**Background**

Integrators who load machine tools and assembly cells need robot grippers that pick up round parts and centre them. We want a range of four three-jaw parallel pneumatic grippers: A for general use, B with a clear passage through its middle, C for low spaces, and D for places with chips and dust. They sell as middle-priced industrial equipment.

**Goals**

| | A | B | C | D |
|---|---|---|---|---|
| Stroke per jaw, mm | 6.6 | 8 | 6.6 | 10 |
| Total grip, N | 1,219 | 2,200 | 1,219 | 2,170 |
| Payload, kg | 7.8 | 12 | 7.8 | 14 |
| Stroke time, s | 0.05 | 0.08 | 0.05 | 0.1 |
| Height without fingers, mm, at most | 80 | 90 | 65 | 95 |
| Circle swept, mm, at most | 105 | 140 | 110 | 170 |
| Mass, kg, at most | 1.1 | 2 | 1 | 3.5 |

- B passes a 23 mm shaft.
- D keeps chips off its guides, can be regreased on the robot, and reports closed, gripped and open.

**Constraints**

- Filtered air at 2.1 to 6.9 bar from the user's four-way valve. Ratings hold at 6.9 bar with 20 mm fingers; users also fit fingers up to 80 mm long.
- Existing robot adapters have three screws: M5 on a 70.6 mm circle (A), M6 on 96 (B), M4 on 73.4 (C), M5 on 109 (D).
- Existing fingers for A and B have two 3 mm dowel holes 19 mm apart with an M5 screw between. Those for D have two 8 H7 seats 19 mm apart, each with an M5 screw.
- A, C and D take bought 4 mm round position switches.
- 500 of each model a year. We are a precision machine shop, and this number doesn't pay for moulds or dies.

**Design reasoning**

### Grip sets the bores

At a friction of 0.25, A's grip holds 1,219 × 0.25 = 305 N against a payload of 77 N, a margin of four. C and D come out alike, and B at 4.7. The load case for each jaw is a third of the grip, 406 to 733 N, at the tip of an 80 mm finger.

One double-acting piston drives all three jaws, so they stay centred without any linkage outside. Air below it opens the jaws and air above it closes them. Closing is the weaker way, because the rod takes area. A's 60 mm bore and 16 mm rod give 0.69 × π/4 × (60² − 16²) = 1,812 N. A 50 mm bore gives 1,216 N, which is too little once friction is paid (below). A much larger one runs into the adapter's screws: beside the 5.5 mm holes on the 70.6 mm circle, 2.5 mm of wall is left, and 2 mm at the bore's chamfered mouth.

### A hook that pulls as well as pushes

In A, C and D the rod carries a three-armed wedge. Each arm ends in a T-shaped hook that runs in a sloping T-slot in the jaw, so it drives both ways without springs. A plain cone would need springs for the return, and they would use up grip.

The slope is 38° to the axis. With friction µ and its angle φ, the grip is F × (1/tan(38° + φ) − µ), before the finger's tilt and seal drag.

- **A:** about 1,715 N greased (µ 0.1) and 1,340 N with the grease spent (0.17). The 50 mm bore would give 1,150 N even when greased.
- **A at 45°:** about 980 N with spent grease, below the rating.
- **A at 30°:** more force, but 11.8 mm of piston travel where 38° needs 8.8.
- **D:** an 80 mm bore and 20 mm rod give 3,252 N on the piston and about 3,080 N of grip. A 60 mm bore would stop near 1,640 N.

### A shaft through the middle of B

A fixed thin tube forms B's 26 mm passage, and a hollow piston slides round it. Its 38 mm sleeve costs area, so the bore is 80 mm: 0.69 × π/4 × (80² − 38²) = 2,686 N closing. With a 60 mm bore the jaws would get 1,460 N even without friction.

A wedge on that sleeve is possible, but its hub would stop the jaws' noses at radius 19. Three bell cranks under the jaws let the noses reach radius 15, which keeps 4 mm more of each jaw guided. Their arms are 15 and 12 mm and stand at right angles, so the ratio of 1.25 holds through the whole swing.

Opening, each crank carries 3,043/3 × 15 = 15 N m, and its 5 mm pin about 1,620 N. The pin presses on 12.7 mm of carrier at 26 MPa. The crank tips touch the sleeve's groove along a line, so this piston is 42CrMo4 with a hardened groove.

### Long fingers tip the jaws

An 80 mm finger turns A's 406 N into about 38 N m on the guide, so guided length matters more than width. The jaws of A and C run on past the wedge on both sides, and B's reach in towards the tube. When open they keep about 24 mm (A), 30 mm (B) and 26 mm (C) in their guides. The edges of the guides still see an estimated 40 to 50 MPa.

The jaws are case-hardened, ground 16MnCr5 and run with 0.08 mm play in hard-anodised aluminium, which is 6061-T6 except for C's top plate. Steel housings would weigh 2.9 times as much and break every mass limit.

A and B have T-slots, which leave the jaws' tops free for the fingers.

### Taking C down to 55 mm

A stands 70.3 mm over its finger dowels, too tall for C. C's jaws therefore run in square slots under a 5 mm top plate, and fingers bolt to the jaw's end or reach its top through notches. The cylinder is closed by a cap and circlip, which need no flange.

The rod's bearing shrinks to 8.2 mm, against A's 16.2. C's piston therefore carries a PTFE guide band and becomes the second guide. B's piston has one too.

### Keeping chips out of D

Slots open at the rim would push 10 mm of greased jaw out among the chips at every stroke. D's jaws stay inside a 150 mm head, and only a pad shows through each window. The jaws' tops overlap the ends of the windows by 2 mm or more at both ends of travel.

Grease enters by a plug at each jaw, crosses to a groove in the jaw's sole, and rises through drillings to the hook, flanks and top. It is pumped with the jaws closed, when every outlet is covered.

### Cut from stock

At 500 a year everything is turned or milled from bar and plate, apart from A's laser-cut cover and B's tube. The bodies are turned, milled, then indexed for their ports. Jaws are milled and wedges turned and milled, with the hooks and their slots cut on an angle plate; all are then hardened, ground and nickel-plated. The plain pistons, B's carrier and C's top plate are 7075-T6, because they are thin under their screws or carry pins.

Bought parts are O-rings, guide bands, magnets, dowels, screws, bonded washers, the circlip, D's flags and plugs, and a check valve for each gripper (below).

### Air and signals

An opening stroke fills 25 cm³ in A and C, 44 in B and 66 in D. The passages are 2.5 mm in A, B and C and 2.8 mm in D; with 2 mm, A and C would take an estimated 0.06 s, over their 0.05. A, B and C have M5 ports and D has G1/8.

No hose or cable runs inside. Magnets in the pistons work switches in lengthwise grooves on A, C and D. D also has a holder for a 3 mm inductive switch under each jaw, which reads a flag that can be set along the jaw. The three are set to closed, gripped and open.

### Building and reopening

In A and C the jaws go in first, standing back, and the wedge's blunt hooks draw them in as it is lowered. The piston follows from below and is bolted to the rod over a sealing washer, then the base or cap closes the bore.

D is built upside down, with its jaws hung on the wedge. B's carrier, piston and cranks go in as one group. To renew its sleeve seal, that group is drawn out and the crank pins are driven out from behind through 3 mm holes.

### Against the brief

- **Stroke:** met by calculation in A, C and D, missed slightly in B. Play in the hooks takes 0.25 mm on reversal, so the pistons of A, C and D travel 0.25/tan 38° = 0.32 mm further to make it up: (8.77 − 0.32) × tan 38° = 6.6 mm in A and C, and (13.12 − 0.32) × tan 38° = 10 mm in D. It is split between both stops, which leaves A's open wedge 0.19 mm under its cover; all at the upper stop would leave 0.03. B's stops give 8 mm, but play in its cranks takes about 0.3, and its piston needs at least 0.3 × 1.25 × 1.16 = 0.44 mm more travel with its new cranks (below).
- **Grip, greased, 20 mm fingers:** met by calculation without seal drag in A and C (about 1,715 N before the finger's tilt, against 1,219) and in D (3,080 against 2,170). B's has to be worked out with its new cranks; all to be tested. With spent grease B falls to an estimated 1,890 N in part of its stroke, a miss, and C keeps only about 4 % in hand, which seal drag may use up; C would then need a smaller hook angle and more piston travel. B needs at least 2,200/1,890 = 1.16 times the force, and more to cover seal drag and the friction of a wider swing, from shorter upper crank arms and longer piston travel, to be worked out; it costs height and air.
- **80 mm fingers:** they fit, but with spent grease the grip falls to an estimated 900 N (A), 1,270 (B), 880 (C) and 2,000 (D). The user's payload must fall too, and the guides wear sooner; how soon has to be found in a life test.
- **Payload:** met at 6.9 bar and rated grip, with a margin of about four.
- **Low pressure:** at 2.1 bar the grip, and with it the payload, is three tenths of the rating. Running there is to be tested.
- **Stroke time:** estimated at 0.07 to 0.09 s for B, which may miss; 0.07 to 0.08 s for D, inside it. A and C fill 25/44 of B's volume through the same 2.5 mm passages, so they take 0.04 to 0.051 s, which may just miss; if they do, their ports and passages must be widened too. B needs G1/8 ports and wider passages, to be sized for its new travel. All to be timed.
- **Height:** met at 70.3, 78.8, 55 and 82.6 mm, with dowels and bushes, against 80, 90, 65 and 95. B's new cranks and travel have 11.2 mm to grow into, to be checked once they are drawn.
- **Swept circle:** met at 93, 125, 97 and 150 mm, jaws open, against 105, 140, 110 and 170.
- **Mass:** each model is to be weighed against its own limit. The estimate is 6.5 kg for all four, against 7.6 allowed.
- **Passage in B:** met, 26 mm for a 23 mm shaft.
- **Adapters, fingers and switches:** met for fit. How surely the switches respond to the magnets and flags is to be tested.
- **D:** regreasing is met, and each of the three signals has a flag and a holder for the user's switch. Chip exclusion is to be tested, since the windows are covered but not sealed.
- **Cost:** not costed; whether a middle price covers 500 a year has to be worked out before release.

There is no spring, so a grip lasts only while the air is held, and without a valve the part would drop if the supply failed. Each gripper therefore comes with a pilot-operated check valve in the box (not modelled), to be fitted close to its closing port, with a hand vent for service; its holding time and its effect on the stroke time have to be tested. B's new cranks, longer piston travel, G1/8 ports and wider passages aren't in the model that follows yet. They and these tests hold up release.

design.py (build123d, millimetres) builds the pieces and their assembly, and ends with product, the parts list, where each made piece names the folder of its shop programs. Its other words: bodies: what moves as one, the first standing still; joins: how the copies of a body hold; joints: a tree, each at 0 in the pose drawn; flexible: thin and springy; stops: copies that meet at the end of a range; loops: pins that close a linkage; order: each copy with the way it comes from, and how far; show: about six seconds of the product at work; stands: false if it is held, hung or bolted down; mounted: what a wall, door or bench holds; part_of: the larger machine; yearly: how many are made in a year; spec: the ratings, loads, sizes and flows of such a product; drives: what moves each axis; tools: tool points with their payload. Part 1 of 2:

FILE: design.py
"""Four pneumatic three-jaw centring grippers: A open guides, B through bore, C top plate, D shielded.

Housings are drawn about their own axis with z = 0 on the mounting face and a jaw along +x.
Jaws are drawn closed, with x from the gripper's axis and z = 0 on their sole.
"""
import math
from collections import namedtuple

from build123d import *


# ---------------------------------------------------------------- standards and fits
PIPE = 9.728  # G1/8, ISO 228
PITCH = {2: 0.4, 2.5: 0.45, 3: 0.5, 4: 0.7, 5: 0.8, 6: 1, 8: 1.25, PIPE: 0.907}  # ISO 261 coarse, and the pipe thread
CORE = {2: 1.6, 2.5: 2.05, 3: 2.5, 4: 3.3, 5: 4.2, 6: 5, 8: 6.8, PIPE: 8.8}  # tap drills
CAP_HEAD = {3: (5.5, 3, 2.5), 6: (10, 6, 5), 8: (13, 8, 6)}  # ISO 4762: across, high, key
LOW_HEAD = {4: (7, 2.8, 2.5), 5: (8.5, 3.5, 3), 6: (10, 4, 4)}  # DIN 7984: across, high, key
THIN_HEAD, THIN_SOCKET = (9, 1.5, 3), 2.2  # extra-low head, M5: across, high, key; depth of the socket
SET_KEY = {2: 0.9, 3: 1.5, 5: 2.5}  # ISO 4026
SQUARE_NUT = (5.5, 1.8)  # DIN 562 M3: across, high
BONDED = {6: (6.7, 8.25, 11), 8: (8.7, 10.61, 14)}  # bonded seals: lip, web, outside
BONDED_T, BONDED_LIP = 1, 0.15
GLAND = {1.5: (1.2, 2), 2: (1.72, 2.65), 2.5: (2.2, 3.15)}  # O-ring cord: groove depth from the mating face, width; 1.5 is static, the others slide
DRILL_POINT, JIG_POINT = 140, 118  # carbide drills on mill and lathe, steel ones in a jig
REAM_STOCK, REAM_RUNOUT = 0.2, 0.6
LEAD, BREAK = 0.5, 0.3  # lead-in chamfers, broken edges
RAMP = 0.9  # the length of a 30 degree lead-in for an O-ring
EDGE = 0.4  # chamfer round the jaws' sliding faces
GUIDE_PLAY, ROD_PLAY, PISTON_PLAY, SPIGOT_PLAY, SLIP = 0.08, 0.08, 0.15, 0.1, 0.03
GRIND = 0.1  # left for the wheel
PRESS = 0.02  # a dowel's press hole is reamed this much under
BAR = 6.9  # highest supply pressure
FINGER = 80  # the longest finger that the user may fit

JAWS = (0, 120, 240)
BAYS = (60, 180, 300)  # midway between the jaws

# kind: drill, flat (flat bottom), ream or tap; depth counts from the face; mouth is a chamfer; seat a counterbore (d, depth)
Hole = namedtuple("Hole", "kind d depth through mouth seat point", defaults=(False, 0, None, DRILL_POINT))

PORT_FACE = 1  # depth of a port's spot face
M5_PORT, PIPE_PORT = Hole("tap", 5, PORT_FACE + 4.5, mouth=BREAK), Hole("tap", PIPE, PORT_FACE + 7.5, mouth=0.1)  # M5 and G1/8 air ports, ISO 16030
PASSAGE_D = 2  # for grease
PASSAGE_REACH = 2.1
SENSOR_SLOT, KEYHOLE_D = 3.2, 4.2  # C-slot for 4 mm round cylinder switches: its mouth, and the round behind it
FINGER_PIN = (3, 12)  # ISO 8734
CLOCK_PIN, PLATE_PIN, WEDGE_PIN, PIVOT_PIN, CARRIER_PIN = (3, 8), (4, 10), (2.5, 6), (5, 20), (3, 20)  # ISO 8734
CLOCK_PIN_IN, PLATE_PIN_IN, WEDGE_PIN_IN, CARRIER_PIN_IN = 5, 7, 4, 6  # pressed length
GLUE_GAP = 0.1  # round and over a magnet
CLOCK_HOLE = Hole("ream", CLOCK_PIN[0] - PRESS, CLOCK_PIN_IN, mouth=BREAK)
PLATE_PIN_HOLE = Hole("ream", PLATE_PIN[0] - PRESS, PLATE_PIN_IN, mouth=BREAK)
WEDGE_PIN_HOLE = Hole("ream", WEDGE_PIN[0] - PRESS, WEDGE_PIN_IN, mouth=BREAK)
CARRIER_PIN_HOLE = Hole("ream", CARRIER_PIN[0] - PRESS, CARRIER_PIN_IN, mouth=BREAK)
PISTON_PIN_HOLE = Hole("ream", WEDGE_PIN[0] + SLIP, WEDGE_PIN[1] - WEDGE_PIN_IN + 0.3, mouth=BREAK)


# ---------------------------------------------------------------- pistons and wedges
class Band:
    """A split PTFE guide band under a piston's seal: it takes the side load, and the rim stays clear of the bore."""
    width, thick, gap = 2.4, 1.5, 2
    groove_w, groove_depth = 2.5, 1.55  # ISO 10766
    rim_t, rim_play, z, seal_z = 8.3, 0.4, 2.15, 5.8  # heights count from the rim's lower face


class Piston60:
    bore, rod, bolt, bolt_l = 60, 16, 6, 16
    height, boss, boss_d = 8, 1, 26  # the bosses are the end stops, and let the air under the faces
    face, seal_z = height - boss, height / 2
    socket, recess, recess_d = 1.5, 1.5, 12  # for the rod's end; for the bolt's sealing washer
    clear_d, pin_r = 6.6, 5.6
    magnet, magnet_r, magnets = (6, 4), 23.7, (-36, 36)  # 5 mT or more at the switch grooves
    seal, rod_seal = (55, 2.5), (16, 2)


class PistonC(Piston60):
    """C is too low for a long rod bearing, so its piston is the second guide; the rim stands round the upper stop."""
    boss, dish_d = 0.7, 27
    face, seal_z = boss + Band.rim_t, boss + Band.seal_z
    magnets = (-40, 40)


class Piston80(Piston60):
    bore, rod, bolt, bolt_l = 80, 20, 8, 20
    boss_d, recess = 32, 0  # the sealing washer lies on the plain boss, which keeps the hub at its full thickness
    clear_d, pin_r = 8.5, 7.2
    magnet, magnet_r, magnets = (10, 4), 31.5, BAYS  # 4 mT at the switch grooves
    seal, rod_seal = (75, 2.5), (20, 2)


SLOPE = 38  # of the hooks to the axis
JAW_PER_LIFT = math.tan(math.radians(SLOPE))
HOOK_PLAY, HOOK_SIDE, LIP_ROOM = 0.1, 0.2, 0.5  # at each sloping face, at each flank, behind the jaw's lips
TAKE_UP = HOOK_PLAY / math.sin(math.radians(SLOPE))  # further piston travel at each stop, which makes up for the hooks' play


class SmallHook:
    plate, reach = 6, 22.5  # reach: where the floor of the jaw's slot meets the wedge's underside
    tip_r = 20.7  # the blunt tip finds the slot of a jaw that stands 1 mm off its place
    arm, neck, slot, blend = 10, 5, 3, 16
    thread = 14


class LargeHook:
    plate, reach, tip_r = 8, 24.5, 23.5  # the slot leaves the jaw's top 2 mm short of the window when open
    arm, neck, slot, blend = 16, 8, 4, 12
    thread = 17


# ---------------------------------------------------------------- the T-guide of A and B
class Tee:
    neck, flange, flange_h, under_cut = 14, 24, 4, 24.4
    run_out = 1  # a round groove for the grinding wheel at the foot of the neck
    height, proud = 15.7, 0.8  # of the jaw; above the body
    flat, bevel = 10, 20  # the jaw's end: flat width, angle of the bevels beside it
    pin_pitch, pin_out = 19, 6.5
    pin_hole = Hole("ream", FINGER_PIN[0] - PRESS, FINGER_PIN[1] - pin_out, mouth=BREAK)
    screw_hole = Hole("tap", 5, 6.5, mouth=BREAK)


INDEX_BALL, INDEX_DEPTH = 1, 0.3  # the line under the master jaw
MASTER = 240  # the jaw that stands above it


# ---------------------------------------------------------------- gripper A: open guides
class A:
    name, at, turn = "A", (26, -11), -16.3
    dia, height, base = 80, 63, 5.5
    taper_z, top_r, edge_r = 52, 38.5, 2
    waist_z, waist_w, waist_depth = 30.8, 1.6, 0.8
    cover_d, cover_t, cover_play, notch_play = 51.2, 2.5, 0.6, 0.3
    cover_screw_r, cover_screw_l, oil_r = 20.7, 8, 11.7
    cover_hole = Hole("drill", 3.4, cover_t, True, mouth=1.7)  # ISO 10642 M3
    cover_thread = Hole("tap", 3, 6.5, mouth=BREAK)
    oil_hole = Hole("drill", 2, cover_t, True)
    relief_at, relief_r, relief_z = 42.7, 12, 32.5
    mount_r, mount_d = 35.3, 5.5  # for M5
    sensor_r, sensor_y, sensors = 35.3, (0,), (MASTER - 36, MASTER + 36)
    ports, spot_d = ((-45, 11.5), (-15, 24.1)), 10.5  # opens, closes
    port, air_d = M5_PORT, 2.5
    purge_at, purge = (-23.5, 44.5), Hole("tap", 3, 5.5, seat=(5, 0.5))
    bracket_at, bracket = (MASTER, 28), Hole("tap", 2.5, 4)
    index_at, index_z = MASTER - 10.7, (32, 47)
    jaw_in, jaw_out, pin_x = 13, 39.6, 16.5
    stroke, drawn = 6.6, 0
    piston, hook, clocked = Piston60, SmallHook, MASTER
    bore, floor, seal = piston.bore, 9.5, (57, 1.5)
    lift = stroke / JAW_PER_LIFT + 2 * TAKE_UP  # the piston's stroke
    roof = floor + piston.height + lift
    sole = height + Tee.proud - Tee.height
    wedge_z, nose, nose_top = 45.7, 7.5, 60.2
    channel = 15  # the wedge's way into the jaw; beside it the flanges run on to the nose
    well_d, well_z = 26, 42.5
    pocket_w, pocket_r, pocket_corner = 12, 22, 3.5  # room for the wedge's arms under the guides
    bolt_room = (14, 3.5 + 0.7)
    pilot = (40, 1.5)
    screw_r, screw, screw_l = 34.8, 4, 10
    screw_hole = Hole("drill", 4.5, base, True, seat=(7.5, 3))
    screw_thread = Hole("tap", 4, 9, mouth=BREAK)
    dowel_r, dowel_d, dowels, clock_at = 35, 4, (42, 222), 90
    grip, payload, seconds = 1219, 7.8, 0.05  # newtons at all three jaws, kg, one stroke


# ---------------------------------------------------------------- gripper B: through bore
class B:
    name, at, turn = "B", (-78, 230), 13.7
    dia, height, base = 108, 71.5, 7
    taper_z, top_r, edge_r = 62, 53, 1.5
    ring_d, ring_t, passage = 53, 4.5, 26
    ring_screw_r, ring_screw_l = 22, 25
    ring_hole = Hole("drill", 3.4, ring_t, True, seat=(6, 3.1))
    relief_at, relief_r, relief_z = 67.4, 28, 41
    mount_r, mount_d = 48, 6.6  # for M6
    sensors = ()
    ports, spot_d = ((MASTER - 45, 13.2), (MASTER - 15, 31.3)), 11
    port, air_d = M5_PORT, 2.5  # the passages are as wide as a fitting's bore
    bracket_x, bracket_y, bracket = (27.7, 34.8, 41.9), 19.8, Hole("tap", 2, 4)
    index_at, index_z = MASTER - 6.3, (40.5, 55.5)
    jaw_in, jaw_out, pin_x = 26.8, 54.3, 30.2
    stroke, drawn = 8, 0
    bore, floor, roof, seal = 80, 12, 32.3, (77, 1.5)
    sole = height + Tee.proud - Tee.height
    nose, nose_top = 15, 66.7
    step_z, cavity_d, cavity_z, well_d = 38, 76, 51.5, 38.6
    window_w, window_x = 8, 41.5
    tube_d, tube_z, tube_top, tube_seal, tube_seal_z = 28, 3, 69.5, (28, 1.5), 8
    pivot_x, pivot_z, in_arm, up_arm = 32.3, 47, 15, 12
    lever_t, boss_r, lever_play, waist_r, crotch_r = 7, 5.2, 0.15, 2, 5.5
    in_ball, in_tip, in_waist = 3, 1.2, 2.3  # radius, flat beyond the centre, half width behind it
    up_ball, up_tip, up_waist = 3.5, 2.2, 2.3
    pocket_w, pocket_depth, pocket_corner = 10.6, 5.6, 1.6
    swing = math.degrees(math.asin(stroke / 2 / up_arm))
    lift = stroke * in_arm / up_arm  # the piston's stroke
    piston_h = roof - floor - lift
    hub_d, rim_z, sleeve_d, groove_d, land = 44, 1, 38, 31.2, 4.5
    groove_z = pivot_z - lift / 2 - floor
    tube_room = 0.2  # sleeve and band guide the piston; only its seal touches the thin tube
    piston_seal, sleeve_seal, inner_seal, inner_seal_z = (75, 2.5), (38, 2), (28, 2), 5
    flange_top, core_d, fork_z = step_z - 0.2, 53, 38.4
    lug_w, lug_back = PIVOT_PIN[1], 3.5  # the pivot pin stops on the lug's back
    carrier_thread, pivot_hole = Hole("tap", 3, 9, mouth=BREAK), Hole("ream", PIVOT_PIN[0] - PRESS, lug_w, mouth=BREAK, point=JIG_POINT)
    punch_hole = Hole("drill", 3, lug_w + lug_back, True, point=JIG_POINT)  # through it the pivot pin is driven out, to renew the sleeve's seal
    pin_r, pin_at = (core_d + sleeve_d) / 4, 45  # the carrier's pin finds the body before the levers reach their windows
    pin_hole = Hole("ream", CARRIER_PIN[0] + SLIP, height - ring_t - cavity_z, True, LEAD)
    screw_r, screw, screw_l = 47, 5, 12
    screw_hole = Hole("drill", 5.5, base, True, seat=(9.5, 3.7))
    screw_thread = Hole("tap", 5, 10.5, mouth=BREAK)
    dowel_r, dowel_d, dowels, clock_at = 47, 5, (90, 270), 30
    grip, payload, seconds = 2200, 12, 0.08


# ---------------------------------------------------------------- gripper C: top plate
class C:
    name, at, turn = "C", (-85.2, 10.4), -46.4
    dia, height, plate_t = 82, 55, 5
    top = height - plate_t
    notch_x, notch_w, notch_corner = 18, 13.6, 1.1
    screw_r, screw_angle, screw_l = 34, 26.5, 12
    screw_hole = Hole("drill", 5.5, plate_t, True, seat=(10, THIN_HEAD[1] + 0.1))
    pin_r, pins = 25.6, BAYS[:2]
    relief_at, relief_r, relief_z = 37.5, 5, 27.5
    guide_w, sole, jaw_out = 21, 34, 41
    top_x = (20.7, 28.7, 36.7)  # dowel, screw, dowel
    end_y, end_z = 6.5, (3.6, 10.7)  # dowels, screws
    finger_pin, finger_screw = Hole("ream", 3, 5, mouth=BREAK), Hole("tap", 4, 6, mouth=0.5)
    stroke, drawn = 6.6, 2
    piston, hook, clocked = PistonC, SmallHook, 120
    bore, floor, cone, cone_angle = piston.bore, 9, 0.6, 20  # the cone leads the piston's seal in
    lift = stroke / JAW_PER_LIFT + 2 * TAKE_UP
    roof = floor + piston.height + lift
    hub_d, recess_d, recess = 25, 59.8, 2.2  # round the rod's bearing the roof makes room for the piston's rim
    wedge_z, nose, nose_corner = 34.5, 6.5, 1
    channel = 13  # beside it the jaw's cheeks run on to the nose
    well_d = 26
    screw_thread = Hole("tap", 5, 12, mouth=BREAK)
    cap_d, cap_boss, seal = 63, (30, 2), (60, 1.5)
    clip_z, clip_t, clip_slot, clip_groove = 2.5, 2, 2.15, 66  # DIN 472 63 x 2
    cap_z = clip_z + clip_t + 0.1
    bolt_room = A.bolt_room
    mount_r, mount_d = 36.7, 4.5  # for M4
    sensor_r, sensors, sensor_top = 36.7, (clocked + piston.magnets[0], clocked + piston.magnets[1]), 30
    drop_w, drop_z = 4.4, 25  # from here up a groove is open: the switch drops in from the side and slides down
    ports, spot_d = ((clocked - 15, floor + 1), (clocked + 15, roof + 1)), 12
    port, air_d = M5_PORT, 2.5
    dowel_r, dowels, dowel_hole = 36.7, (30, 210), Hole("ream", 4, 6, mouth=BREAK)
    grip, payload, seconds = A.grip, 7.8, 0.05


# ---------------------------------------------------------------- gripper D: shielded
class D:
    name, at, turn = "D", (87.8, 198), -46.3
    dia, flat, base = 118, 55.5, 13.5
    head_d, head_flat, head_z, height, head_edge = 150, 61, 38, 79, 0.6
    relief_at, relief_r, relief_z = 80.5, 31, 52.5
    sensor_r, sensor_y, sensors = 50.6, (-6.8, 6.8), BAYS
    mount_r, mount_d = 54.5, 5.5  # for M5
    window_x, window_w, window_corner = (19, 58.5), 17, 2
    pad_x, pad_w, pad_corner, pad_top = (19.3, 48.2), 16, 2.5, 79.6
    bush_x, bush_d, bush_bore, bush_l, bush_in = (24.3, 43.3), 8, 5.3, 6, 3
    bush_tight, bush_free = 0.025, 0.005  # pressed into the jaw; what stands out is 8 h6, for a finger's 8 H7 seat
    head_screw_at, head_screw_l = (57, 26), 30
    stripper_r, stripper = 36.7, Hole("tap", 6, 18, mouth=BREAK, seat=(10, 8))
    grease_z, grease_d = 43.3, 6.5
    holder_x, holder_w, holder_h = (55.6, 65.4), 17, 10.8
    probe_y, lock_z = -5, 2.6  # the screw that locks an inductive switch in the holder
    stroke, drawn = 10, 5
    piston, hook, clocked = Piston80, LargeHook, 0
    bore, floor, seal = piston.bore, 17.5, (77, 1.5)
    lift = stroke / JAW_PER_LIFT + 2 * TAKE_UP
    roof = floor + piston.height + lift
    table_z, sole, ceiling = head_z + 0.2, 50, 73  # the head seats on the table's top alone
    table_d, table_w, table_blend, table_corner, table_play = 145, 64, 8.5, 6.5, 0.2
    guide_w, guide_end, guide_corner = 28, 71.5, 5.5
    wedge_z, nose, mitre_play, jaw_out = 50.4, 4, 0.25, 61
    channel = guide_w + 4  # the sloping face runs right across the jaw
    head_hole = Hole("drill", 6.6, height - sole, True, seat=(11, 8))
    head_thread = Hole("tap", 6, sole - table_z, True, mouth=BREAK)
    pin_at, pins = (46, 23), JAWS[:2]
    head_pin_hole = Hole("ream", PLATE_PIN[0] + SLIP, 4, mouth=BREAK)
    finger_screw = Hole("tap", 5, 10.5)
    # Grease runs from each plug through the table into a groove under the jaw, and up through the jaw to its hook, flanks and top.
    # It is pumped with the jaws closed, when a sliding face covers every outlet.
    grease_thread, plug_l, outlet_x = Hole("tap", 5, 6.4, mouth=BREAK, point=JIG_POINT), 5, 44
    grease_way = Hole("drill", 3, table_d / 2 - outlet_x, point=JIG_POINT)
    riser_x, groove_w, groove_depth = outlet_x - stroke, 2.5, 1
    cross_d, cross_z, land_y = 2.5, 18.7, 11.2
    # Each jaw carries a trip flag for a 3 mm inductive switch: a set screw that jams its nut in a T-slot.
    # A key through the switch's bore holds the slackened flag while the jaws are moved to where it shall trip.
    probe_x, probe_d = 58, 3.1
    flag_d, flag_l, flag_gap, trips = 3, 8, 0.3, (0, stroke / 2, stroke)  # set to closed, gripped and open
    lane_x, lane_w, lane_neck = probe_x - stroke - 2, 6, 3.4
    lane_depth, lip_z, lane_top = 3.3, 5, flag_gap + flag_l
    holder_at, holder_y, holder_screw_l = sum(holder_x) / 2, 4.5, 16  # the body's flat keeps the holder from turning
    holder_hole = Hole("drill", 3.4, holder_h, True, seat=(6, 3.2))
    holder_thread = Hole("tap", 3, sole - table_z, True)
    lock, lock_l = Hole("tap", 2, holder_x[1] - probe_x - probe_d / 2 + 0.5, True), 5
    ports, spot_d = ((161, floor + 4), (199, roof - 3.6)), 15
    port, air_d = PIPE_PORT, 2.8
    notch_w, notch_z = 15, 44.5  # in the head's skirt; both ports take G1/8 push-in fittings of 13 across flats, tightened by their inner hexagon
    bolt_room = (17, BONDED_T + CAP_HEAD[piston.bolt][1] + 0.7)
    pilot = (60, 3)
    screw_r, screw, screw_l = 48.5, 5, 12
    screw_hole = Hole("drill", 5.5, base, True, seat=(9.5, 10))
    screw_thread = Hole("tap", 5, 10.5, mouth=BREAK)
    dowel_r, dowel_d, dowels, clock_at = 50, 5, (90, 270), 30
    grip, payload, seconds = 2170, 14, 0.1


# ---------------------------------------------------------------- sketches and cutters that several pieces use
def polar(r, angle):
    return r * math.cos(math.radians(angle)), r * math.sin(math.radians(angle))


def turned_by(point, angle):
    c, s = polar(1, angle)
    return point[0] * c - point[1] * s, point[0] * s + point[1] * c


def ring_of(r, angles):
    return [polar(r, a) for a in angles]


def at_jaws(*points, jaws=JAWS):
    return [turned_by(p, a) for a in jaws for p in points]


def outline(points, plane=Plane.XY):
    """A polygon; a third number on a corner rounds it."""
    with BuildSketch(plane) as sketch:
        Polygon(*[p[:2] for p in points], align=None)
        for p in points:
            if len(p) == 3:
                fillet(sketch.vertices().sort_by_distance((p[0], p[1], 0))[0], p[2])
    return sketch.sketch


def section(points):
    """Half section (r, z) of a turned piece."""
    return outline(points, Plane.XZ)


def groove(root_r, open_r, z, width, ramps=(0, 0)):
    """ramps: how deep a lead-in cuts the lower and the upper edge, where an O-ring has to pass them."""
    points = []
    for side, ramp in zip((-1, 1), ramps):
        edge = z + side * width / 2
        mouth = [(open_r + math.copysign(ramp, root_r - open_r), edge)] if ramp else []
        points += [(root_r, edge), *mouth, (open_r, edge + side * ramp * RAMP / LEAD)][::-side]
    return section(points)


def outer_gland(bore, ring, z):
    """Root radius, mouth radius, middle and width of an O-ring groove on a piston or spigot."""
    depth, width = GLAND[ring[1]]
    return bore / 2 - depth, bore / 2, z, width


def inner_gland(rod, ring, z):
    depth, width = GLAND[ring[1]]
    return rod / 2 + depth, rod / 2 - 0.1, z, width


def pilot_drill(hole):
    """Diameter and full-diameter depth of the drill that goes first."""
    if hole.kind == "tap":
        return CORE[hole.d], hole.depth + (0 if hole.through else 3 * PITCH[hole.d])
    if hole.kind == "ream":
        return round(hole.d - REAM_STOCK, 1), hole.depth + (0 if hole.through else REAM_RUNOUT)
    return hole.d, hole.depth


def point_of(d, angle=DRILL_POINT):
    return d / 2 / math.tan(math.radians(angle / 2))


def cutter(hole):
    """The room that a hole takes, from just above z = 0 downward."""
    r, (d, depth) = hole.d / 2, pilot_drill(hole)
    z = -hole.seat[1] if hole.seat else 0
    rim = hole.seat[0] / 2 if hole.seat else r + hole.mouth
    points = [(0, BREAK), (rim, BREAK)] + ([(rim, z)] if hole.seat else [])
    points += [(r + hole.mouth, z), (r, z - hole.mouth)] if hole.mouth else [(r, z)] if hole.seat else []
    points += [(r, -hole.depth)]
    if depth > hole.depth:
        points += [(d / 2, -hole.depth), (d / 2, -depth)]
    points += [(0, -depth - (0 if hole.through or hole.kind == "flat" else point_of(d, hole.point)))]
    with BuildPart() as room:
        revolve(section(points), Axis.Z)
    return room.part


def holes(hole, points, z, from_below=False):
    """A pattern of upright holes that start at height z."""
    tool = cutter(hole)
    return [Pos(x, y, z) * Rot(X=180 * from_below) * tool for x, y in points]


def radial(hole, angle, r, z, y=0):
    """A hole that points at the axis from radius r."""
    return Rot(Z=angle) * Pos(r, y, z) * Rot(Y=90) * Rot(Z=45) * cutter(hole)


def aimed(hole, at, along):
    """A hole that starts at a point and runs along a direction."""
    return Plane(at, z_dir=-Vector(along)) * cutter(hole)


def port_holes(g):
    """For each port its angle, and height and hole of the thread and of the passage to the chamber."""
    across, top = (C.recess_d, C.roof + C.recess) if g is C else (g.bore, g.roof)
    port = g.port._replace(seat=(g.spot_d, PORT_FACE))
    passage = Hole("drill", g.air_d, (g.dia - across) / 2 + 0.6)
    ends = (g.floor + PASSAGE_REACH - g.air_d / 2, top - PASSAGE_REACH + g.air_d / 2)
    aside = (CORE[port.d] - g.air_d) / 2 - 0.1  # the drill passes inside the thread
    return [(angle, [(z, port), (min(max(end, z - aside), z + aside), passage)]) for (angle, z), end in zip(g.ports, ends)]


def ports(g):
    return [radial(hole, angle, g.dia / 2, z) for angle, drilled in port_holes(g) for z, hole in drilled]


def spokes(width, start, end, corner=0):
    """Three bars along the jaws."""
    with BuildSketch() as sketch:
        with PolarLocations((start + end) / 2, 3):
            RectangleRounded(end - start, width, corner) if corner else Rectangle(end - start, width)
    return sketch.sketch


def reliefs(g):
    """The scallops between the jaws that clear the mounting screws."""
    with BuildSketch() as sketch:
        with PolarLocations(g.relief_at, 3, BAYS[0]):
            Circle(g.relief_r)
            if g.relief_at < g.dia / 2:
                Rectangle(2 * g.relief_r, 2 * g.relief_r, align=(Align.MIN, Align.CENTER))
    return sketch.sketch


def keyholes(g):
    with BuildSketch() as sketch:
        with Locations(*[Rot(Z=a) * Pos(g.sensor_r, y) for a in g.sensors for y in g.sensor_y]):
            Circle(KEYHOLE_D / 2)
            Rectangle(g.dia / 2, SENSOR_SLOT, align=(Align.MIN, Align.CENTER))
    return sketch.sketch


def keyhole_places(g):
    return at_jaws(*[(g.sensor_r, y) for y in g.sensor_y], jaws=g.sensors)


def index_line(g):
    r, (z0, z1) = INDEX_BALL / 2, g.index_z
    with BuildPart() as line:
        with BuildSketch(Plane.XZ):
            with Locations((0, (z0 + z1) / 2)):
                SlotCenterToCenter(z1 - z0, INDEX_BALL, rotation=90)
            split(bisect_by=Plane.YZ)
        revolve(axis=Axis.Z)
    return Rot(Z=g.index_at) * Pos(g.dia / 2 + r - INDEX_DEPTH, 0) * line.part


def lifted(sketch, z):
    return Pos(Z=z) * sketch


def edges_at(builder, z):
    return builder.edges().filter_by(Plane.XY).filter_by_position(Axis.Z, z - 0.001, z + 0.001)


UP, DOWN = (0, 0, 1), (0, 0, -1)


# ---------------------------------------------------------------- bodies
def body_outside(g):
    return [(g.dia / 2, g.base), (g.dia / 2, g.taper_z), (g.top_r, g.height, g.edge_r)]


def bore_mouth(d, z):
    """A 30 degree lead-in for an O-ring, at the lower end of a bore."""
    return [(d / 2 + LEAD, z), (d / 2, z + RAMP)]


def rod_bore(g, top):
    """From the cylinder's roof up the rod's bearing."""
    r = g.piston.rod / 2
    return [(g.bore / 2, g.roof), (r + BREAK, g.roof), (r, g.roof + BREAK), (r, top - LEAD), (r + LEAD, top)]


def rod_gland(g):
    return inner_gland(g.piston.rod, g.piston.rod_seal, g.roof + 3.2)


def body_a_bore():
    return bore_mouth(A.bore, A.base) + rod_bore(A, A.well_z)


def body_a_well():
    seat_r, seat_z = (A.cover_d + A.cover_play) / 2, A.height - A.cover_t
    return [(A.well_d / 2, A.well_z), (A.well_d / 2, seat_z), (seat_r, seat_z), (seat_r, A.height)]


def waist():
    return A.dia / 2 - A.waist_depth, A.dia / 2, A.waist_z, A.waist_w


def mount_hole(g, start):
    return Hole("drill", g.mount_d, g.relief_z - start, True)


def purge_way():
    return Hole("drill", CORE[A.purge.d], A.dia / 2 - A.well_d / 2 + 0.1, True)


def make_body_a():
    with BuildPart() as body:
        revolve(section(body_a_bore() + body_a_well() + body_outside(A)[::-1]), Axis.Z)
        revolve(groove(*waist()), Axis.Z, mode=Mode.SUBTRACT)
        revolve(groove(*rod_gland(A)), Axis.Z, mode=Mode.SUBTRACT)
        extrude(lifted(spokes(Tee.neck, 0, A.dia), A.sole), A.height, UP, mode=Mode.SUBTRACT)  # T-slots
        extrude(lifted(spokes(Tee.under_cut, 0, A.dia), A.sole), Tee.flange_h, UP, mode=Mode.SUBTRACT)
        extrude(lifted(spokes(A.pocket_w, 0, A.pocket_r, A.pocket_corner), A.well_z), A.height, UP, mode=Mode.SUBTRACT)
        extrude(lifted(reliefs(A), A.relief_z), A.height, UP, mode=Mode.SUBTRACT)
        extrude(keyholes(A), A.height, UP, mode=Mode.SUBTRACT)
        add(holes(A.cover_thread, ring_of(A.cover_screw_r, BAYS), A.height - A.cover_t), mode=Mode.SUBTRACT)
        add(foot_holes(A), mode=Mode.SUBTRACT)
        add(ports(A), mode=Mode.SUBTRACT)
        add([radial(hole, A.purge_at[0], A.dia / 2, A.purge_at[1]) for hole in (A.purge, purge_way())], mode=Mode.SUBTRACT)
        add(radial(A.bracket, A.bracket_at[0], A.dia / 2, A.bracket_at[1]), mode=Mode.SUBTRACT)
        add(index_line(A), mode=Mode.SUBTRACT)
    return body.part


def foot_pattern(g):
    """Holes in the face that takes the base plate."""
    mount = Hole("drill", g.mount_d, (g.sole if g is D else g.relief_z) - g.base, True)
    return [(mount, ring_of(g.mount_r, BAYS)), (g.screw_thread, ring_of(g.screw_r, JAWS)), (CLOCK_HOLE, [polar(g.dowel_r, g.clock_at)])]


def foot_holes(g):
    return [tool for hole, points in foot_pattern(g) for tool in holes(hole, points, g.base, True)]


def body_b_bore():
    r, well = B.cavity_d / 2, B.well_d / 2
    return bore_mouth(B.bore, B.base) + [(B.bore / 2, B.step_z), (r + LEAD, B.step_z), (r, B.step_z + LEAD), (r, B.cavity_z), (well + BREAK, B.cavity_z), (well, B.cavity_z + BREAK)]


def body_b_well():
    r, z = B.ring_d / 2, B.height - B.ring_t
    return [(B.well_d / 2, z), (r, z), (r, B.height - BREAK), (r + BREAK, B.height)]


def body_b_pattern():
    """Holes from above: the height of their face, the hole, the places."""
    seat = B.height - B.ring_t
    return [(B.height, B.bracket, at_jaws(*[(x, side * B.bracket_y) for x in B.bracket_x for side in (-1, 1)])),
            (seat, Hole("drill", B.ring_hole.d, seat - B.cavity_z, True), ring_of(B.ring_screw_r, BAYS))]


def make_body_b():
    with BuildPart() as body:
        revolve(section(body_b_bore() + body_b_well() + body_outside(B)[::-1]), Axis.Z)
        extrude(lifted(spokes(Tee.neck, 0, B.dia), B.sole), B.height, UP, mode=Mode.SUBTRACT)  # T-slots
        extrude(lifted(spokes(Tee.under_cut, 0, B.dia), B.sole), Tee.flange_h, UP, mode=Mode.SUBTRACT)
        extrude(lifted(spokes(B.window_w, 0, B.window_x, 3.2), B.cavity_z - LEAD), B.height, UP, mode=Mode.SUBTRACT)  # for the levers
        extrude(lifted(reliefs(B), B.relief_z), B.height, UP, mode=Mode.SUBTRACT)
        for z, hole, points in body_b_pattern():
            add(holes(hole, points, z), mode=Mode.SUBTRACT)
        add(holes(B.pin_hole, [polar(B.pin_r, B.pin_at)], B.cavity_z, True), mode=Mode.SUBTRACT)
        add(foot_holes(B), mode=Mode.SUBTRACT)
        add(ports(B), mode=Mode.SUBTRACT)
        add(index_line(B), mode=Mode.SUBTRACT)
    return body.part


def body_c_outside():
    return [(C.dia / 2 - LEAD, 0), (C.dia / 2, LEAD), (C.dia / 2, C.top)]


def body_c_bore():
    cone = [(C.bore / 2 + C.cone, C.floor), (C.bore / 2, C.floor + C.cone / math.tan(math.radians(C.cone_angle)))]
    return bore_mouth(C.cap_d, 0) + [(C.cap_d / 2, C.floor)] + cone + rod_bore(C, C.sole)


def clip_groove():
    return C.clip_groove / 2, C.cap_d / 2, C.clip_z + C.clip_slot / 2, C.clip_slot, (0, C.cone)


def roof_recess():
    with BuildSketch() as sketch:
        Circle(C.recess_d / 2)
        Circle(C.hub_d / 2, mode=Mode.SUBTRACT)
    return sketch.sketch


def plate_screws():
    return at_jaws(polar(C.screw_r, -C.screw_angle), polar(C.screw_r, C.screw_angle))


def body_c_top_pattern():
    return [(C.screw_thread, plate_screws()), (PLATE_PIN_HOLE, ring_of(C.pin_r, BAYS))]


def body_c_foot_pattern():
    return [(mount_hole(C, 0), ring_of(C.mount_r, BAYS)), (C.dowel_hole, ring_of(C.dowel_r, C.dowels)), (Hole("drill", KEYHOLE_D, C.sensor_top), ring_of(C.sensor_r, C.sensors))]


def make_body_c():
    with BuildPart() as body:
        revolve(section(body_c_bore() + [(C.well_d / 2, C.sole), (C.well_d / 2, C.top)] + body_c_outside()[::-1]), Axis.Z)
        revolve(groove(*rod_gland(C)), Axis.Z, mode=Mode.SUBTRACT)
        revolve(groove(*clip_groove()), Axis.Z, mode=Mode.SUBTRACT)
        extrude(lifted(roof_recess(), C.roof), C.recess, UP, mode=Mode.SUBTRACT)
        extrude(lifted(spokes(C.guide_w, 0, C.dia), C.sole), C.height, UP, mode=Mode.SUBTRACT)
        chamfer(edges_at(body, C.top).filter_by(GeomType.LINE), EDGE)  # lead-in for the jaws
        extrude(lifted(reliefs(C), C.relief_z), C.height, UP, mode=Mode.SUBTRACT)
        for hole, points in body_c_top_pattern():
            add(holes(hole, points, C.top), mode=Mode.SUBTRACT)
        for hole, points in body_c_foot_pattern():
            add(holes(hole, points, 0, True), mode=Mode.SUBTRACT)
        for angle in C.sensors:  # mouths of the switch grooves
            with BuildSketch(Plane.YZ.rotated((0, 0, angle)).offset(C.sensor_r)):
                SlotOverall(2 * (C.sensor_top - 1), SENSOR_SLOT, rotation=90)
            extrude(amount=C.dia / 2, mode=Mode.SUBTRACT)
            with BuildSketch(Plane.YZ.rotated((0, 0, angle)).offset(C.sensor_r - C.drop_w / 2)):
                with Locations((0, C.top)):
                    SlotOverall(2 * (C.top - C.drop_z), C.drop_w, rotation=90)
            extrude(amount=C.dia / 2, mode=Mode.SUBTRACT)
        add(ports(C), mode=Mode.SUBTRACT)
    return body.part


def flats(distance, angles):
    """All that lies beyond three flats."""
    with BuildSketch() as sketch:
        with PolarLocations(distance, 3, angles[0]):
            Rectangle(distance, 2 * distance, align=(Align.MIN, Align.CENTER))
    return sketch.sketch


def table(grow=0):
    """D's three-armed table, on which the jaws slide."""
    with BuildSketch() as sketch:
        add(spokes(D.table_w + 2 * grow, 0, D.table_d))
        Circle(D.table_d / 2 + grow, mode=Mode.INTERSECT)
        Circle(D.dia / 2 + grow)
        fillet([v for v in sketch.vertices() if abs(math.hypot(v.X, v.Y) - D.dia / 2 - grow) < 0.01 and v.Y], D.table_blend - grow)
        fillet([v for v in sketch.vertices() if abs(math.hypot(v.X, v.Y) - D.table_d / 2 - grow) < 0.01 and abs(v.Y) > 1], D.table_corner + grow)
    return sketch.sketch


def head_screws():
    x, y = D.head_screw_at
    return at_jaws((x, -y), (x, y))


def holder_screws():
    return at_jaws((D.holder_at, D.holder_y))


def table_pattern():
    return [(D.head_thread, head_screws()), (PLATE_PIN_HOLE, at_jaws(D.pin_at, jaws=D.pins)), (D.holder_thread, holder_screws()),
            (Hole("drill", D.probe_d, D.sole - D.table_z, True), at_jaws((D.probe_x, D.probe_y))),
            (Hole("drill", PASSAGE_D, D.sole - D.grease_z), ring_of(D.outlet_x, JAWS))]


def body_d_bore():
    return bore_mouth(D.bore, D.base) + rod_bore(D, D.sole)


def make_body_d():
    with BuildPart() as body:
        with BuildSketch(Plane.XY.offset(D.base)):
            Circle(D.dia / 2)
            add(flats(D.flat, JAWS), mode=Mode.SUBTRACT)
        extrude(amount=D.table_z - D.base)
        extrude(lifted(table(), D.table_z), D.sole - D.table_z, UP)
        revolve(section([(0, D.base)] + body_d_bore() + [(0, D.sole)]), Axis.Z, mode=Mode.SUBTRACT)
        revolve(groove(*rod_gland(D)), Axis.Z, mode=Mode.SUBTRACT)
        extrude(keyholes(D), D.sole, UP, mode=Mode.SUBTRACT)
        for hole, points in table_pattern():
            add(holes(hole, points, D.sole), mode=Mode.SUBTRACT)
        add([radial(hole, a, D.table_d / 2, D.grease_z) for a in JAWS for hole in (D.grease_thread, D.grease_way)], mode=Mode.SUBTRACT)
        add(foot_holes(D), mode=Mode.SUBTRACT)
        add(ports(D), mode=Mode.SUBTRACT)
    return body.part


def head_outline():
    with BuildSketch() as sketch:
        Circle(D.head_d / 2)
        add(flats(D.head_flat, BAYS), mode=Mode.SUBTRACT)
    return sketch.sketch


def head_top():
    with BuildSketch() as sketch:
        add(head_outline())
        add(reliefs(D), mode=Mode.SUBTRACT)
    return sketch.sketch


def head_pattern():
    return [(D.height, D.head_hole, head_screws()), (D.height, D.stripper, ring_of(D.stripper_r, BAYS))]


def head_under_pattern():
    return [(mount_hole(D, D.sole), ring_of(D.mount_r, BAYS)), (D.head_pin_hole, at_jaws(D.pin_at, jaws=D.pins))]


def port_notch():
    with BuildSketch() as sketch:
        with Locations((D.bore / 2, 0)):
            Rectangle(D.bore / 2, D.notch_w, align=(Align.MIN, Align.CENTER))
    return sketch.sketch


def grease_hole():
    return Hole("drill", D.grease_d, (D.head_d - D.table_d) / 2, True)


def make_head_d():
    with BuildPart() as head:
        extrude(lifted(head_top(), D.head_z), D.height - D.head_z, UP)
        chamfer(head.edges().group_by(Axis.Z)[-1], D.head_edge)
        extrude(lifted(head_outline(), D.head_z), D.relief_z - D.head_z, UP)
        extrude(table(D.table_play), D.sole, UP, mode=Mode.SUBTRACT)
        chamfer(head.faces().sort_by(Axis.Z)[0].inner_wires()[0].edges(), LEAD)
        extrude(spokes(D.guide_w, -D.guide_corner, D.guide_end, D.guide_corner), D.ceiling, UP, mode=Mode.SUBTRACT)
        for a in JAWS:  # lead-ins along the guides' flanks
            with BuildSketch(Plane.XY.offset(D.sole).rotated((0, 0, a))):
                RectangleRounded(D.guide_end - D.guide_corner, D.guide_w + 2 * LEAD, 3 * LEAD, align=(Align.MIN, Align.CENTER))
            extrude(amount=LEAD, taper=45, mode=Mode.SUBTRACT)
        extrude(Rot(Z=D.ports[1][0]) * port_notch(), D.notch_z, UP, mode=Mode.SUBTRACT)
        extrude(spokes(D.window_w, *D.window_x, D.window_corner), D.height, UP, mode=Mode.SUBTRACT)
        extrude(keyholes(D), D.height, UP, mode=Mode.SUBTRACT)
        for z, hole, points in head_pattern():
            add(holes(hole, points, z), mode=Mode.SUBTRACT)
        for hole, points in head_under_pattern():
            add(holes(hole, points, D.sole, True), mode=Mode.SUBTRACT)
        add([radial(grease_hole(), a, D.head_d / 2, D.grease_z) for a in JAWS], mode=Mode.SUBTRACT)
    return head.part


# ---------------------------------------------------------------- bases and covers
def base_outside(g):
    r, spigot = g.dia / 2, (g.bore - SPIGOT_PLAY) / 2
    return [(r - LEAD, 0), (r, LEAD), (r, g.base), (spigot, g.base), (spigot, g.floor - BREAK), (spigot - BREAK, g.floor)]


def bolt_room(g):
    r, depth = g.bolt_room[0] / 2, g.bolt_room[1]
    return [(r, g.floor), (r, g.floor - depth), (0, g.floor - depth)]


def pilot_recess(g):
    """Centres the gripper on the robot's adapter."""
    r, depth = g.pilot[0] / 2, g.pilot[1]
    return [(0, depth), (r, depth), (r, BREAK), (r + BREAK, 0)]


def base_b_bore():
    r, passage = B.tube_d / 2, B.passage / 2
    return [(r + LEAD, B.floor), (r, B.floor - LEAD), (r, B.tube_z), (passage, B.tube_z), (passage, BREAK), (passage + BREAK, 0)]


def base_gland(g):
    return outer_gland(g.bore, g.seal, g.floor - (2.3 if g is B else 2))


def base_pattern(g):
    return [(Hole("drill", g.mount_d, g.base, True), ring_of(g.mount_r, BAYS)), (g.screw_hole, ring_of(g.screw_r, JAWS)),
            (Hole("ream", g.dowel_d, g.base, True, BREAK), ring_of(g.dowel_r, g.dowels)),
            (Hole("ream", CLOCK_PIN[0] + SLIP, g.base, True), [polar(g.dowel_r, g.clock_at)])]


def base_plate(g, inside):
    with BuildPart() as base:
        revolve(section(base_outside(g) + inside), Axis.Z)
        revolve(groove(*base_gland(g)), Axis.Z, mode=Mode.SUBTRACT)
        for hole, points in base_pattern(g):
            add(holes(hole, points, 0, True), mode=Mode.SUBTRACT)
    return base.part


def make_base_a():
    with BuildPart() as base:
        add(base_plate(A, bolt_room(A) + pilot_recess(A)))
        extrude(keyholes(A), A.base, UP, mode=Mode.SUBTRACT)
    return base.part


def tube_gland():
    return inner_gland(B.tube_d, B.tube_seal, B.tube_seal_z)


def make_base_b():
    with BuildPart() as base:
        add(base_plate(B, base_b_bore()))
        revolve(groove(*tube_gland()), Axis.Z, mode=Mode.SUBTRACT)
    return base.part


def make_base_d():
    with BuildPart() as base:
        add(base_plate(D, bolt_room(D) + pilot_recess(D)))
        extrude(flats(D.flat, JAWS), D.base, UP, mode=Mode.SUBTRACT)
        extrude(keyholes(D), D.base, UP, mode=Mode.SUBTRACT)
    return base.part


def cap_outside():
    r, boss, z = (C.cap_d - SPIGOT_PLAY) / 2, C.cap_boss[0] / 2, C.cap_boss[1]
    return [(boss - BREAK, z), (boss, z + BREAK), (boss, C.cap_z), (r, C.cap_z), (r, C.floor - BREAK), (r - BREAK, C.floor)]


def cap_gland():
    return outer_gland(C.cap_d, C.seal, C.floor - 2)


def make_cap_c():
    with BuildPart() as cap:
        revolve(section([(0, C.cap_boss[1])] + cap_outside() + bolt_room(C)), Axis.Z)
        revolve(groove(*cap_gland()), Axis.Z, mode=Mode.SUBTRACT)
    return cap.part


def cover_outline():
    with BuildSketch() as sketch:
        Circle(A.cover_d / 2)
        add(spokes(Tee.neck + 2 * A.notch_play, A.jaw_in - 2 * A.notch_play, A.dia, 0.3), mode=Mode.SUBTRACT)
    return sketch.sketch


def cover_pattern():
    return [(A.cover_hole, ring_of(A.cover_screw_r, BAYS)), (A.oil_hole, ring_of(A.oil_r, BAYS))]


def make_cover_a():
    with BuildPart() as cover:
        extrude(cover_outline(), A.cover_t, UP)
        for hole, points in cover_pattern():
            add(holes(hole, points, A.cover_t), mode=Mode.SUBTRACT)
    return cover.part


def ring_outside():
    r = (B.ring_d - SPIGOT_PLAY) / 2
    return [(r - LEAD, 0), (r, LEAD), (r, B.ring_t)]


def ring_bore():
    r, seat = B.tube_d / 2, B.tube_top - (B.height - B.ring_t)
    return [(r + BREAK, 0), (r, BREAK), (r, seat), (B.passage / 2, seat), (B.passage / 2, B.ring_t)]


def make_ring_b():
    with BuildPart() as ring:
        revolve(section(ring_outside() + ring_bore()[::-1]), Axis.Z)
        add(holes(B.ring_hole, ring_of(B.ring_screw_r, BAYS), B.ring_t), mode=Mode.SUBTRACT)
    return ring.part


TUBE_END_PLAY = 0.15


def tube_outside():
    r, length = (B.tube_d - ROD_PLAY) / 2, B.tube_top - B.tube_z - TUBE_END_PLAY
    return [(r - LEAD, 0), (r, RAMP), (r, length - RAMP), (r - LEAD, length)]


def make_tube_b():
    points = tube_outside()
    with BuildPart() as tube:
        revolve(section(points + [(B.passage / 2, points[-1][1]), (B.passage / 2, 0)]), Axis.Z)
    return tube.part


def plate_outline():
    with BuildSketch() as sketch:
        Circle(C.dia / 2)
        add(spokes(C.notch_w, C.notch_x, C.dia, C.notch_corner), mode=Mode.SUBTRACT)  # round corners
        add(reliefs(C), mode=Mode.SUBTRACT)
    return sketch.sketch


def plate_pattern():
    return [(C.screw_hole, plate_screws()), (Hole("ream", PLATE_PIN[0] + SLIP, C.plate_t, True, BREAK), ring_of(C.pin_r, BAYS))]


def make_plate_c():
    with BuildPart() as plate:
        extrude(plate_outline(), C.plate_t, UP)
        for hole, points in plate_pattern():
            add(holes(hole, points, C.plate_t), mode=Mode.SUBTRACT)
    return plate.part


def holder_outline():
    with BuildSketch() as sketch:
        RectangleRounded(D.holder_x[1] - D.holder_x[0], D.holder_w, LEAD)
    return sketch.sketch


def holder_pattern():
    return [(D.holder_hole, [(0, D.holder_y)]), (Hole("drill", D.probe_d, D.holder_h, True), [(D.probe_x - D.holder_at, D.probe_y)])]


def make_sensor_holder():
    with BuildPart() as holder:
        extrude(holder_outline(), D.holder_h, UP)
        for hole, points in holder_pattern():
            add(holes(hole, points, 0, True), mode=Mode.SUBTRACT)
        add(radial(D.lock, 0, D.holder_x[1] - D.holder_at, D.lock_z, D.probe_y), mode=Mode.SUBTRACT)
    return holder.part


# ---------------------------------------------------------------- pistons
def banded_rim(bore, z):
    r, top = (bore - Band.rim_play) / 2, z + Band.rim_t
    return [(r - BREAK, z), (r, z + BREAK), (r, top - BREAK), (r - BREAK, top)]


def band_groove(bore, rim_z):
    return bore / 2 - Band.groove_depth, bore / 2, rim_z + Band.z, Band.groove_w


def piston_outside(p):
    r, boss = (p.bore - PISTON_PLAY) / 2, p.boss_d / 2
    plain = [(r - LEAD, p.boss), (r, p.boss + LEAD), (r, p.face - LEAD), (r - LEAD, p.face), (boss, p.face), (boss, p.height)]
    return [(boss, 0), (boss, p.boss)] + (banded_rim(p.bore, p.boss) if p is PistonC else plain)


def piston_bore(p):
    r, z = p.rod / 2, p.height - p.socket
    dish = [(p.dish_d / 2, p.face), (p.dish_d / 2, p.height)] if p is PistonC else []
    seat = [(p.recess_d / 2, p.recess), (p.recess_d / 2, 0)] if p.recess else []
    return dish + [(r + BREAK, p.height), (r, p.height - BREAK), (r, z), (p.clear_d / 2, z), (p.clear_d / 2, p.recess)] + seat


def piston_grooves(p):
    return [outer_gland(p.bore, p.seal, p.seal_z)] + ([band_groove(p.bore, p.boss)] if p is PistonC else [])


def magnet_hole(p):
    return Hole("flat", p.magnet[0] + GLUE_GAP, p.magnet[1] + GLUE_GAP)


def piston_pattern(p):
    return [(p.face, magnet_hole(p), ring_of(p.magnet_r, p.magnets)), (p.height - p.socket, PISTON_PIN_HOLE, [(p.pin_r, 0)])]


def piston(p):
    with BuildPart() as disc:
        revolve(section(piston_outside(p) + piston_bore(p)), Axis.Z)
        for sizes in piston_grooves(p):
            revolve(groove(*sizes), Axis.Z, mode=Mode.SUBTRACT)
        for z, hole, points in piston_pattern(p):
            add(holes(hole, points, z), mode=Mode.SUBTRACT)
    return disc.part


def make_piston_60():
    return piston(Piston60)


def make_piston_c():
    return piston(PistonC)


def make_piston_80():
    return piston(Piston80)


def lever_groove():
    """The sleeve's seal passes over it at assembly, so both edges are ramps."""
    return B.groove_d / 2, B.sleeve_d / 2, B.groove_z, 2 * B.in_ball + B.lever_play, (LEAD, LEAD)


def hollow_piston_outside():
    hub, sleeve, top = B.hub_d / 2, (B.sleeve_d - ROD_PLAY) / 2, B.groove_z + B.in_ball + B.land
    return [(hub, 0), (hub, B.rim_z), *banded_rim(B.bore, B.rim_z), (hub, B.rim_z + Band.rim_t), (hub, B.piston_h), (sleeve, B.piston_h), (sleeve, top - RAMP), (sleeve - LEAD, top)]


def hollow_piston_bore():
    r, top = (B.tube_d + B.tube_room) / 2, hollow_piston_outside()[-1][1]
    return [(r + BREAK, top), (r, top - BREAK), (r, LEAD), (r + LEAD, 0)]


def hollow_piston_glands():
    return outer_gland(B.bore, B.piston_seal, B.rim_z + Band.seal_z), inner_gland(B.tube_d, B.inner_seal, B.inner_seal_z)


def make_piston_b():
    with BuildPart() as hollow:
        revolve(section(hollow_piston_outside() + hollow_piston_bore()), Axis.Z)
        for sizes in (*hollow_piston_glands(), band_groove(B.bore, B.rim_z), lever_groove()):
            revolve(groove(*sizes), Axis.Z, mode=Mode.SUBTRACT)
    return hollow.part


# ---------------------------------------------------------------- B's levers and their carrier
def carrier_outside():
    r, hub = (B.bore - SPIGOT_PLAY) / 2, B.cavity_d / 2 - 0.2
    return [(r - BREAK, B.roof), (r, B.roof + BREAK), (r, B.flange_top - LEAD), (r - LEAD, B.flange_top), (hub, B.flange_top), (hub, B.cavity_z - LEAD), (hub - LEAD, B.cavity_z)]


def carrier_bore():
    r = B.sleeve_d / 2
    return [(r + BREAK, B.cavity_z), (r, B.cavity_z - BREAK), (r, B.roof + LEAD), (r + LEAD, B.roof)]


def carrier_glands():
    z = (B.roof + B.flange_top) / 2
    return outer_gland(B.bore, B.seal, z), inner_gland(B.sleeve_d, B.sleeve_seal, z + 0.2)


def carrier_lugs():
    with BuildSketch() as sketch:
        Circle(B.core_d / 2)
        with Locations(*[Rot(Z=a) * Pos(0, -B.lug_w / 2) for a in JAWS]):
            Rectangle(B.bore / 2, B.lug_w + B.lug_back, align=(Align.MIN, Align.MIN))
        fillet([v for v in sketch.vertices() if abs(math.hypot(v.X, v.Y) - B.core_d / 2) < 0.01], 3.2)
    return sketch.sketch


def pivot_holes():
    return [(hole, (*turned_by((B.pivot_x, -B.lug_w / 2), a), B.pivot_z), (*polar(1, a + 90), 0)) for a in JAWS for hole in (B.pivot_hole, B.punch_hole)]


def carrier_pattern():
    return [(B.carrier_thread, ring_of(B.ring_screw_r, BAYS)), (CARRIER_PIN_HOLE, [polar(B.pin_r, B.pin_at)])]


def make_carrier_b():
    with BuildPart() as carrier:
        revolve(section(carrier_outside() + carrier_bore()), Axis.Z)
        for sizes in carrier_glands():
            revolve(groove(*sizes), Axis.Z, mode=Mode.SUBTRACT)
        with BuildSketch(Plane.XY.offset(B.flange_top)):
            Circle(B.bore)
            add(carrier_lugs(), mode=Mode.SUBTRACT)
        extrude(amount=B.height, mode=Mode.SUBTRACT)
        extrude(lifted(spokes(B.lever_t + 2 * B.lever_play, 0, B.bore), B.fork_z), B.height, UP, mode=Mode.SUBTRACT)
        add([aimed(*hole) for hole in pivot_holes()], mode=Mode.SUBTRACT)
        for hole, points in carrier_pattern():
            add(holes(hole, points, B.cavity_z), mode=Mode.SUBTRACT)
    return carrier.part

def lever_outline():
    """A bell crank about its pivot: one arm points in (-x), one up (+y); each ends in a barrel with a flat tip."""
    with BuildSketch() as sketch:
        for angle, arm, ball, tip, waist_w in ((180, B.in_arm, B.in_ball, B.in_tip, B.in_waist), (90, B.up_arm, B.up_ball, B.up_tip, B.up_waist)):
            with Locations(Rot(Z=angle)):
                Polygon((0, -B.boss_r), (arm - ball / 2, -waist_w + 0.2), (arm - ball / 2, waist_w - 0.2), (0, B.boss_r), align=None)
                with Locations((arm, 0)):
                    Circle(ball)
                with Locations((arm + tip, 0)):
                    Rectangle(ball, 2 * ball, align=(Align.MIN, Align.CENTER), mode=Mode.SUBTRACT)
        waists = [v for v in sketch.vertices() if -B.in_arm < v.X < -B.in_arm / 2 or B.up_arm / 2 < v.Y < B.up_arm]
        fillet(waists, B.waist_r)
        fillet(sketch.vertices().sort_by_distance((-B.boss_r, B.boss_r, 0))[0], B.crotch_r)
        Circle(B.boss_r)
    return sketch.sketch


def make_lever_b():
    with BuildPart() as lever:
        extrude(lever_outline(), B.lever_t, UP)
        add(cutter(Hole("ream", PIVOT_PIN[0] + SLIP, B.lever_t, True, BREAK)).moved(Pos(Z=B.lever_t)), mode=Mode.SUBTRACT)
    return lever.part


# ---------------------------------------------------------------- wedges
def sloped(x, z, near, far, width):
    """A slab that lies near to far behind the sloping plane through (x, z), and is width across."""
    with BuildPart() as slab:
        with Locations(Pos(x, 0, z) * Rot(Y=90 - SLOPE) * Pos(Z=-far)):
            Box(80, width, far - near, align=(Align.CENTER, Align.CENTER, Align.MIN))
    return slab.part


def rod_length(g):
    return g.wedge_z - (g.floor + TAKE_UP + g.piston.height - g.piston.socket)


def wedge_outside(g):
    r, z, hook = (g.piston.rod - ROD_PLAY) / 2, -rod_length(g), g.hook
    return [(r - LEAD, z), (r, z + RAMP), (r, 0), (hook.tip_r, 0), (hook.tip_r, hook.plate)]


def wedge_arms(hook):
    with BuildSketch() as sketch:
        add(spokes(hook.arm, 0, hook.reach + 1))
        fillet([v for v in sketch.vertices() if math.hypot(v.X, v.Y) < hook.arm], hook.blend)
    return sketch.sketch


def ear_root(hook):
    """The middle of the groove behind a hook's ears, on the wedge's underside."""
    return hook.reach - 1.5 * hook.slot / math.cos(math.radians(SLOPE))


def wedge_thread(g):
    return Hole("tap", g.piston.bolt, g.hook.thread, mouth=BREAK)


def wedge(g):
    hook, end = g.hook, -rod_length(g)
    near = hook.slot - HOOK_PLAY
    with BuildPart() as part:
        revolve(section([(0, end)] + wedge_outside(g) + [(0, hook.plate)]), Axis.Z)
        with BuildSketch():
            Circle(2 * hook.reach)
            add(wedge_arms(hook), mode=Mode.SUBTRACT)
        extrude(amount=hook.plate, mode=Mode.SUBTRACT)
        for a in JAWS:
            add(Rot(Z=a) * sloped(hook.reach, 0, -hook.plate, HOOK_PLAY, 2 * hook.arm), mode=Mode.SUBTRACT)  # the face that opens
            for side in (-1, 1):  # the grooves behind the hook, which take the jaw's lips
                add(Rot(Z=a) * Pos(Y=side * (hook.neck + hook.arm) / 2) * sloped(hook.reach, 0, near, near + hook.slot, hook.arm), mode=Mode.SUBTRACT)
        with Locations(*[Rot(Z=a) * Pos(ear_root(hook), side * hook.arm / 2) * Rot(X=45) for a in JAWS for side in (-1, 1)]):  # lead-ins under the ears
            Box(hook.reach, LEAD * math.sqrt(2), LEAD * math.sqrt(2), align=(Align.MIN, Align.CENTER, Align.CENTER), mode=Mode.SUBTRACT)
        add(holes(wedge_thread(g), [(0, 0)], end, True), mode=Mode.SUBTRACT)
        add(holes(WEDGE_PIN_HOLE, [(g.piston.pin_r, 0)], end, True), mode=Mode.SUBTRACT)
    return part.part


def make_wedge_a():
    return wedge(A)


def make_wedge_c():
    return wedge(C)


def make_wedge_d():
    return wedge(D)


# ---------------------------------------------------------------- jaws
def lip_depth(hook):
    """From the floor of the jaw's slot to the jaw's sloping face."""
    return 2 * hook.slot - HOOK_PLAY - LIP_ROOM


def hook_slot(g):
    """The sloping face and T-slot at a jaw's inner end."""
    hook, z = g.hook, g.wedge_z - g.sole
    return [sloped(hook.reach, z, lip_depth(hook), hook.reach, g.channel),
            sloped(hook.reach, z, 0, lip_depth(hook) + 1, hook.neck + 2 * HOOK_SIDE),
            sloped(hook.reach, z, 0, hook.slot, hook.arm + 2 * HOOK_SIDE)]


def tee_plan(g):
    """Plan of a T-jaw's flange, with the bevelled outer end and a lead-in at the inner one."""
    half, flat = Tee.flange / 2, Tee.flat / 2
    back = g.jaw_out - (half - flat) * math.tan(math.radians(Tee.bevel))
    return [(g.nose, -half + 1), (g.nose + 1, -half), (back, -half), (g.jaw_out, -flat), (g.jaw_out, flat), (back, half), (g.nose + 1, half), (g.nose, half - 1)]


def tee_pattern(g):
    return [(Tee.pin_hole, [(g.pin_x, 0), (g.pin_x + Tee.pin_pitch, 0)]), (Tee.screw_hole, [(g.pin_x + Tee.pin_pitch / 2, 0)])]


def tee_jaw(g):
    with BuildPart() as jaw:
        extrude(outline(tee_plan(g)), Tee.height, UP)
        chamfer(edges_at(jaw, 0), EDGE)
        with Locations(*[(0, side * (Tee.neck - GUIDE_PLAY + Tee.flange) / 2, Tee.flange_h - GUIDE_PLAY) for side in (-1, 1)]):
            Box(g.dia * 2, Tee.flange, Tee.height, align=(Align.CENTER, Align.CENTER, Align.MIN), mode=Mode.SUBTRACT)
        with BuildSketch(Plane.YZ):
            with Locations(Pos((Tee.neck - GUIDE_PLAY) / 2, Tee.flange_h - GUIDE_PLAY) * Rot(Z=45) * Pos(X=Tee.run_out)):
                SlotCenterToCenter(2 * Tee.run_out, Tee.run_out)
            mirror(about=Plane.YZ)
        extrude(amount=g.dia, mode=Mode.SUBTRACT)
        with Locations((g.jaw_in, 0, g.nose_top - g.sole)):  # the nose runs under the cover
            Box(g.dia, Tee.flange, Tee.height, align=(Align.MAX, Align.CENTER, Align.MIN), mode=Mode.SUBTRACT)
        for hole, points in tee_pattern(g):
            add(holes(hole, points, Tee.height), mode=Mode.SUBTRACT)
    return jaw.part


def make_jaw_a():
    with BuildPart() as jaw:
        add(tee_jaw(A))
        for tool in hook_slot(A):
            add(tool, mode=Mode.SUBTRACT)
    return jaw.part


def lever_pocket():
    with BuildSketch() as sketch:
        with Locations((B.pivot_x - B.stroke / 2, 0)):
            RectangleRounded(2 * B.up_ball + B.lever_play, B.pocket_w, B.pocket_corner)
    return sketch.sketch


def make_jaw_b():
    with BuildPart() as jaw:
        add(tee_jaw(B))
        extrude(lever_pocket(), B.pocket_depth, UP, mode=Mode.SUBTRACT)
        chamfer(jaw.faces().sort_by(Axis.Z)[0].inner_wires()[0].edges(), EDGE)
    return jaw.part


JAW_C_H = C.top - C.sole - GUIDE_PLAY


def jaw_c_plan():
    half = (C.guide_w - GUIDE_PLAY) / 2
    return [(C.nose, -half, C.nose_corner), (C.jaw_out, -half, LEAD), (C.jaw_out, half, LEAD), (C.nose, half, C.nose_corner)]


def jaw_c_top_pattern():
    return [(C.finger_pin, [(C.top_x[0], 0), (C.top_x[2], 0)]), (C.finger_screw._replace(mouth=0), [(C.top_x[1], 0)])]


def jaw_c_end_pattern():
    return [(hole, [(-C.end_y, z), (C.end_y, z)]) for hole, z in zip((C.finger_pin, C.finger_screw), C.end_z)]


def make_jaw_c():
    with BuildPart() as jaw:
        extrude(outline(jaw_c_plan()), JAW_C_H, UP)
        chamfer(edges_at(jaw, 0) + edges_at(jaw, JAW_C_H), EDGE)
        for hole, points in jaw_c_top_pattern():
            add(holes(hole, points, JAW_C_H), mode=Mode.SUBTRACT)
        add([radial(hole, 0, C.jaw_out, z, y) for hole, points in jaw_c_end_pattern() for y, z in points], mode=Mode.SUBTRACT)
        for tool in hook_slot(C):
            add(tool, mode=Mode.SUBTRACT)
    return jaw.part


JAW_D_H, PAD_H = D.ceiling - D.sole - GUIDE_PLAY, D.pad_top - D.sole


def jaw_d_plan():
    """The noses are mitred: they reach almost to the axis, and so keep the windows shut when the jaws are open."""
    half, mitre = (D.guide_w - GUIDE_PLAY) / 2, math.tan(math.radians(30))
    side = [(D.nose, (D.nose - D.mitre_play) / mitre), (D.mitre_play + half * mitre, half), (D.jaw_out, half, D.guide_corner)]
    return [(x, -y, *r) for x, y, *r in side] + side[::-1]


def pad_plan():
    (x0, x1), half = D.pad_x, D.pad_w / 2
    return [(x, y, D.pad_corner) for x, y in ((x0, -half), (x1, -half), (x1, half), (x0, half))]


def slot_plan(x0, x1, y, width):
    """A round-ended slot between two centres."""
    with BuildSketch() as sketch:
        with Locations(((x0 + x1) / 2, y)):
            SlotCenterToCenter(x1 - x0, width)
    return sketch.sketch


def flag_lane(width):
    return slot_plan(D.lane_x, D.jaw_out + 2 * D.lane_w, D.probe_y, width)
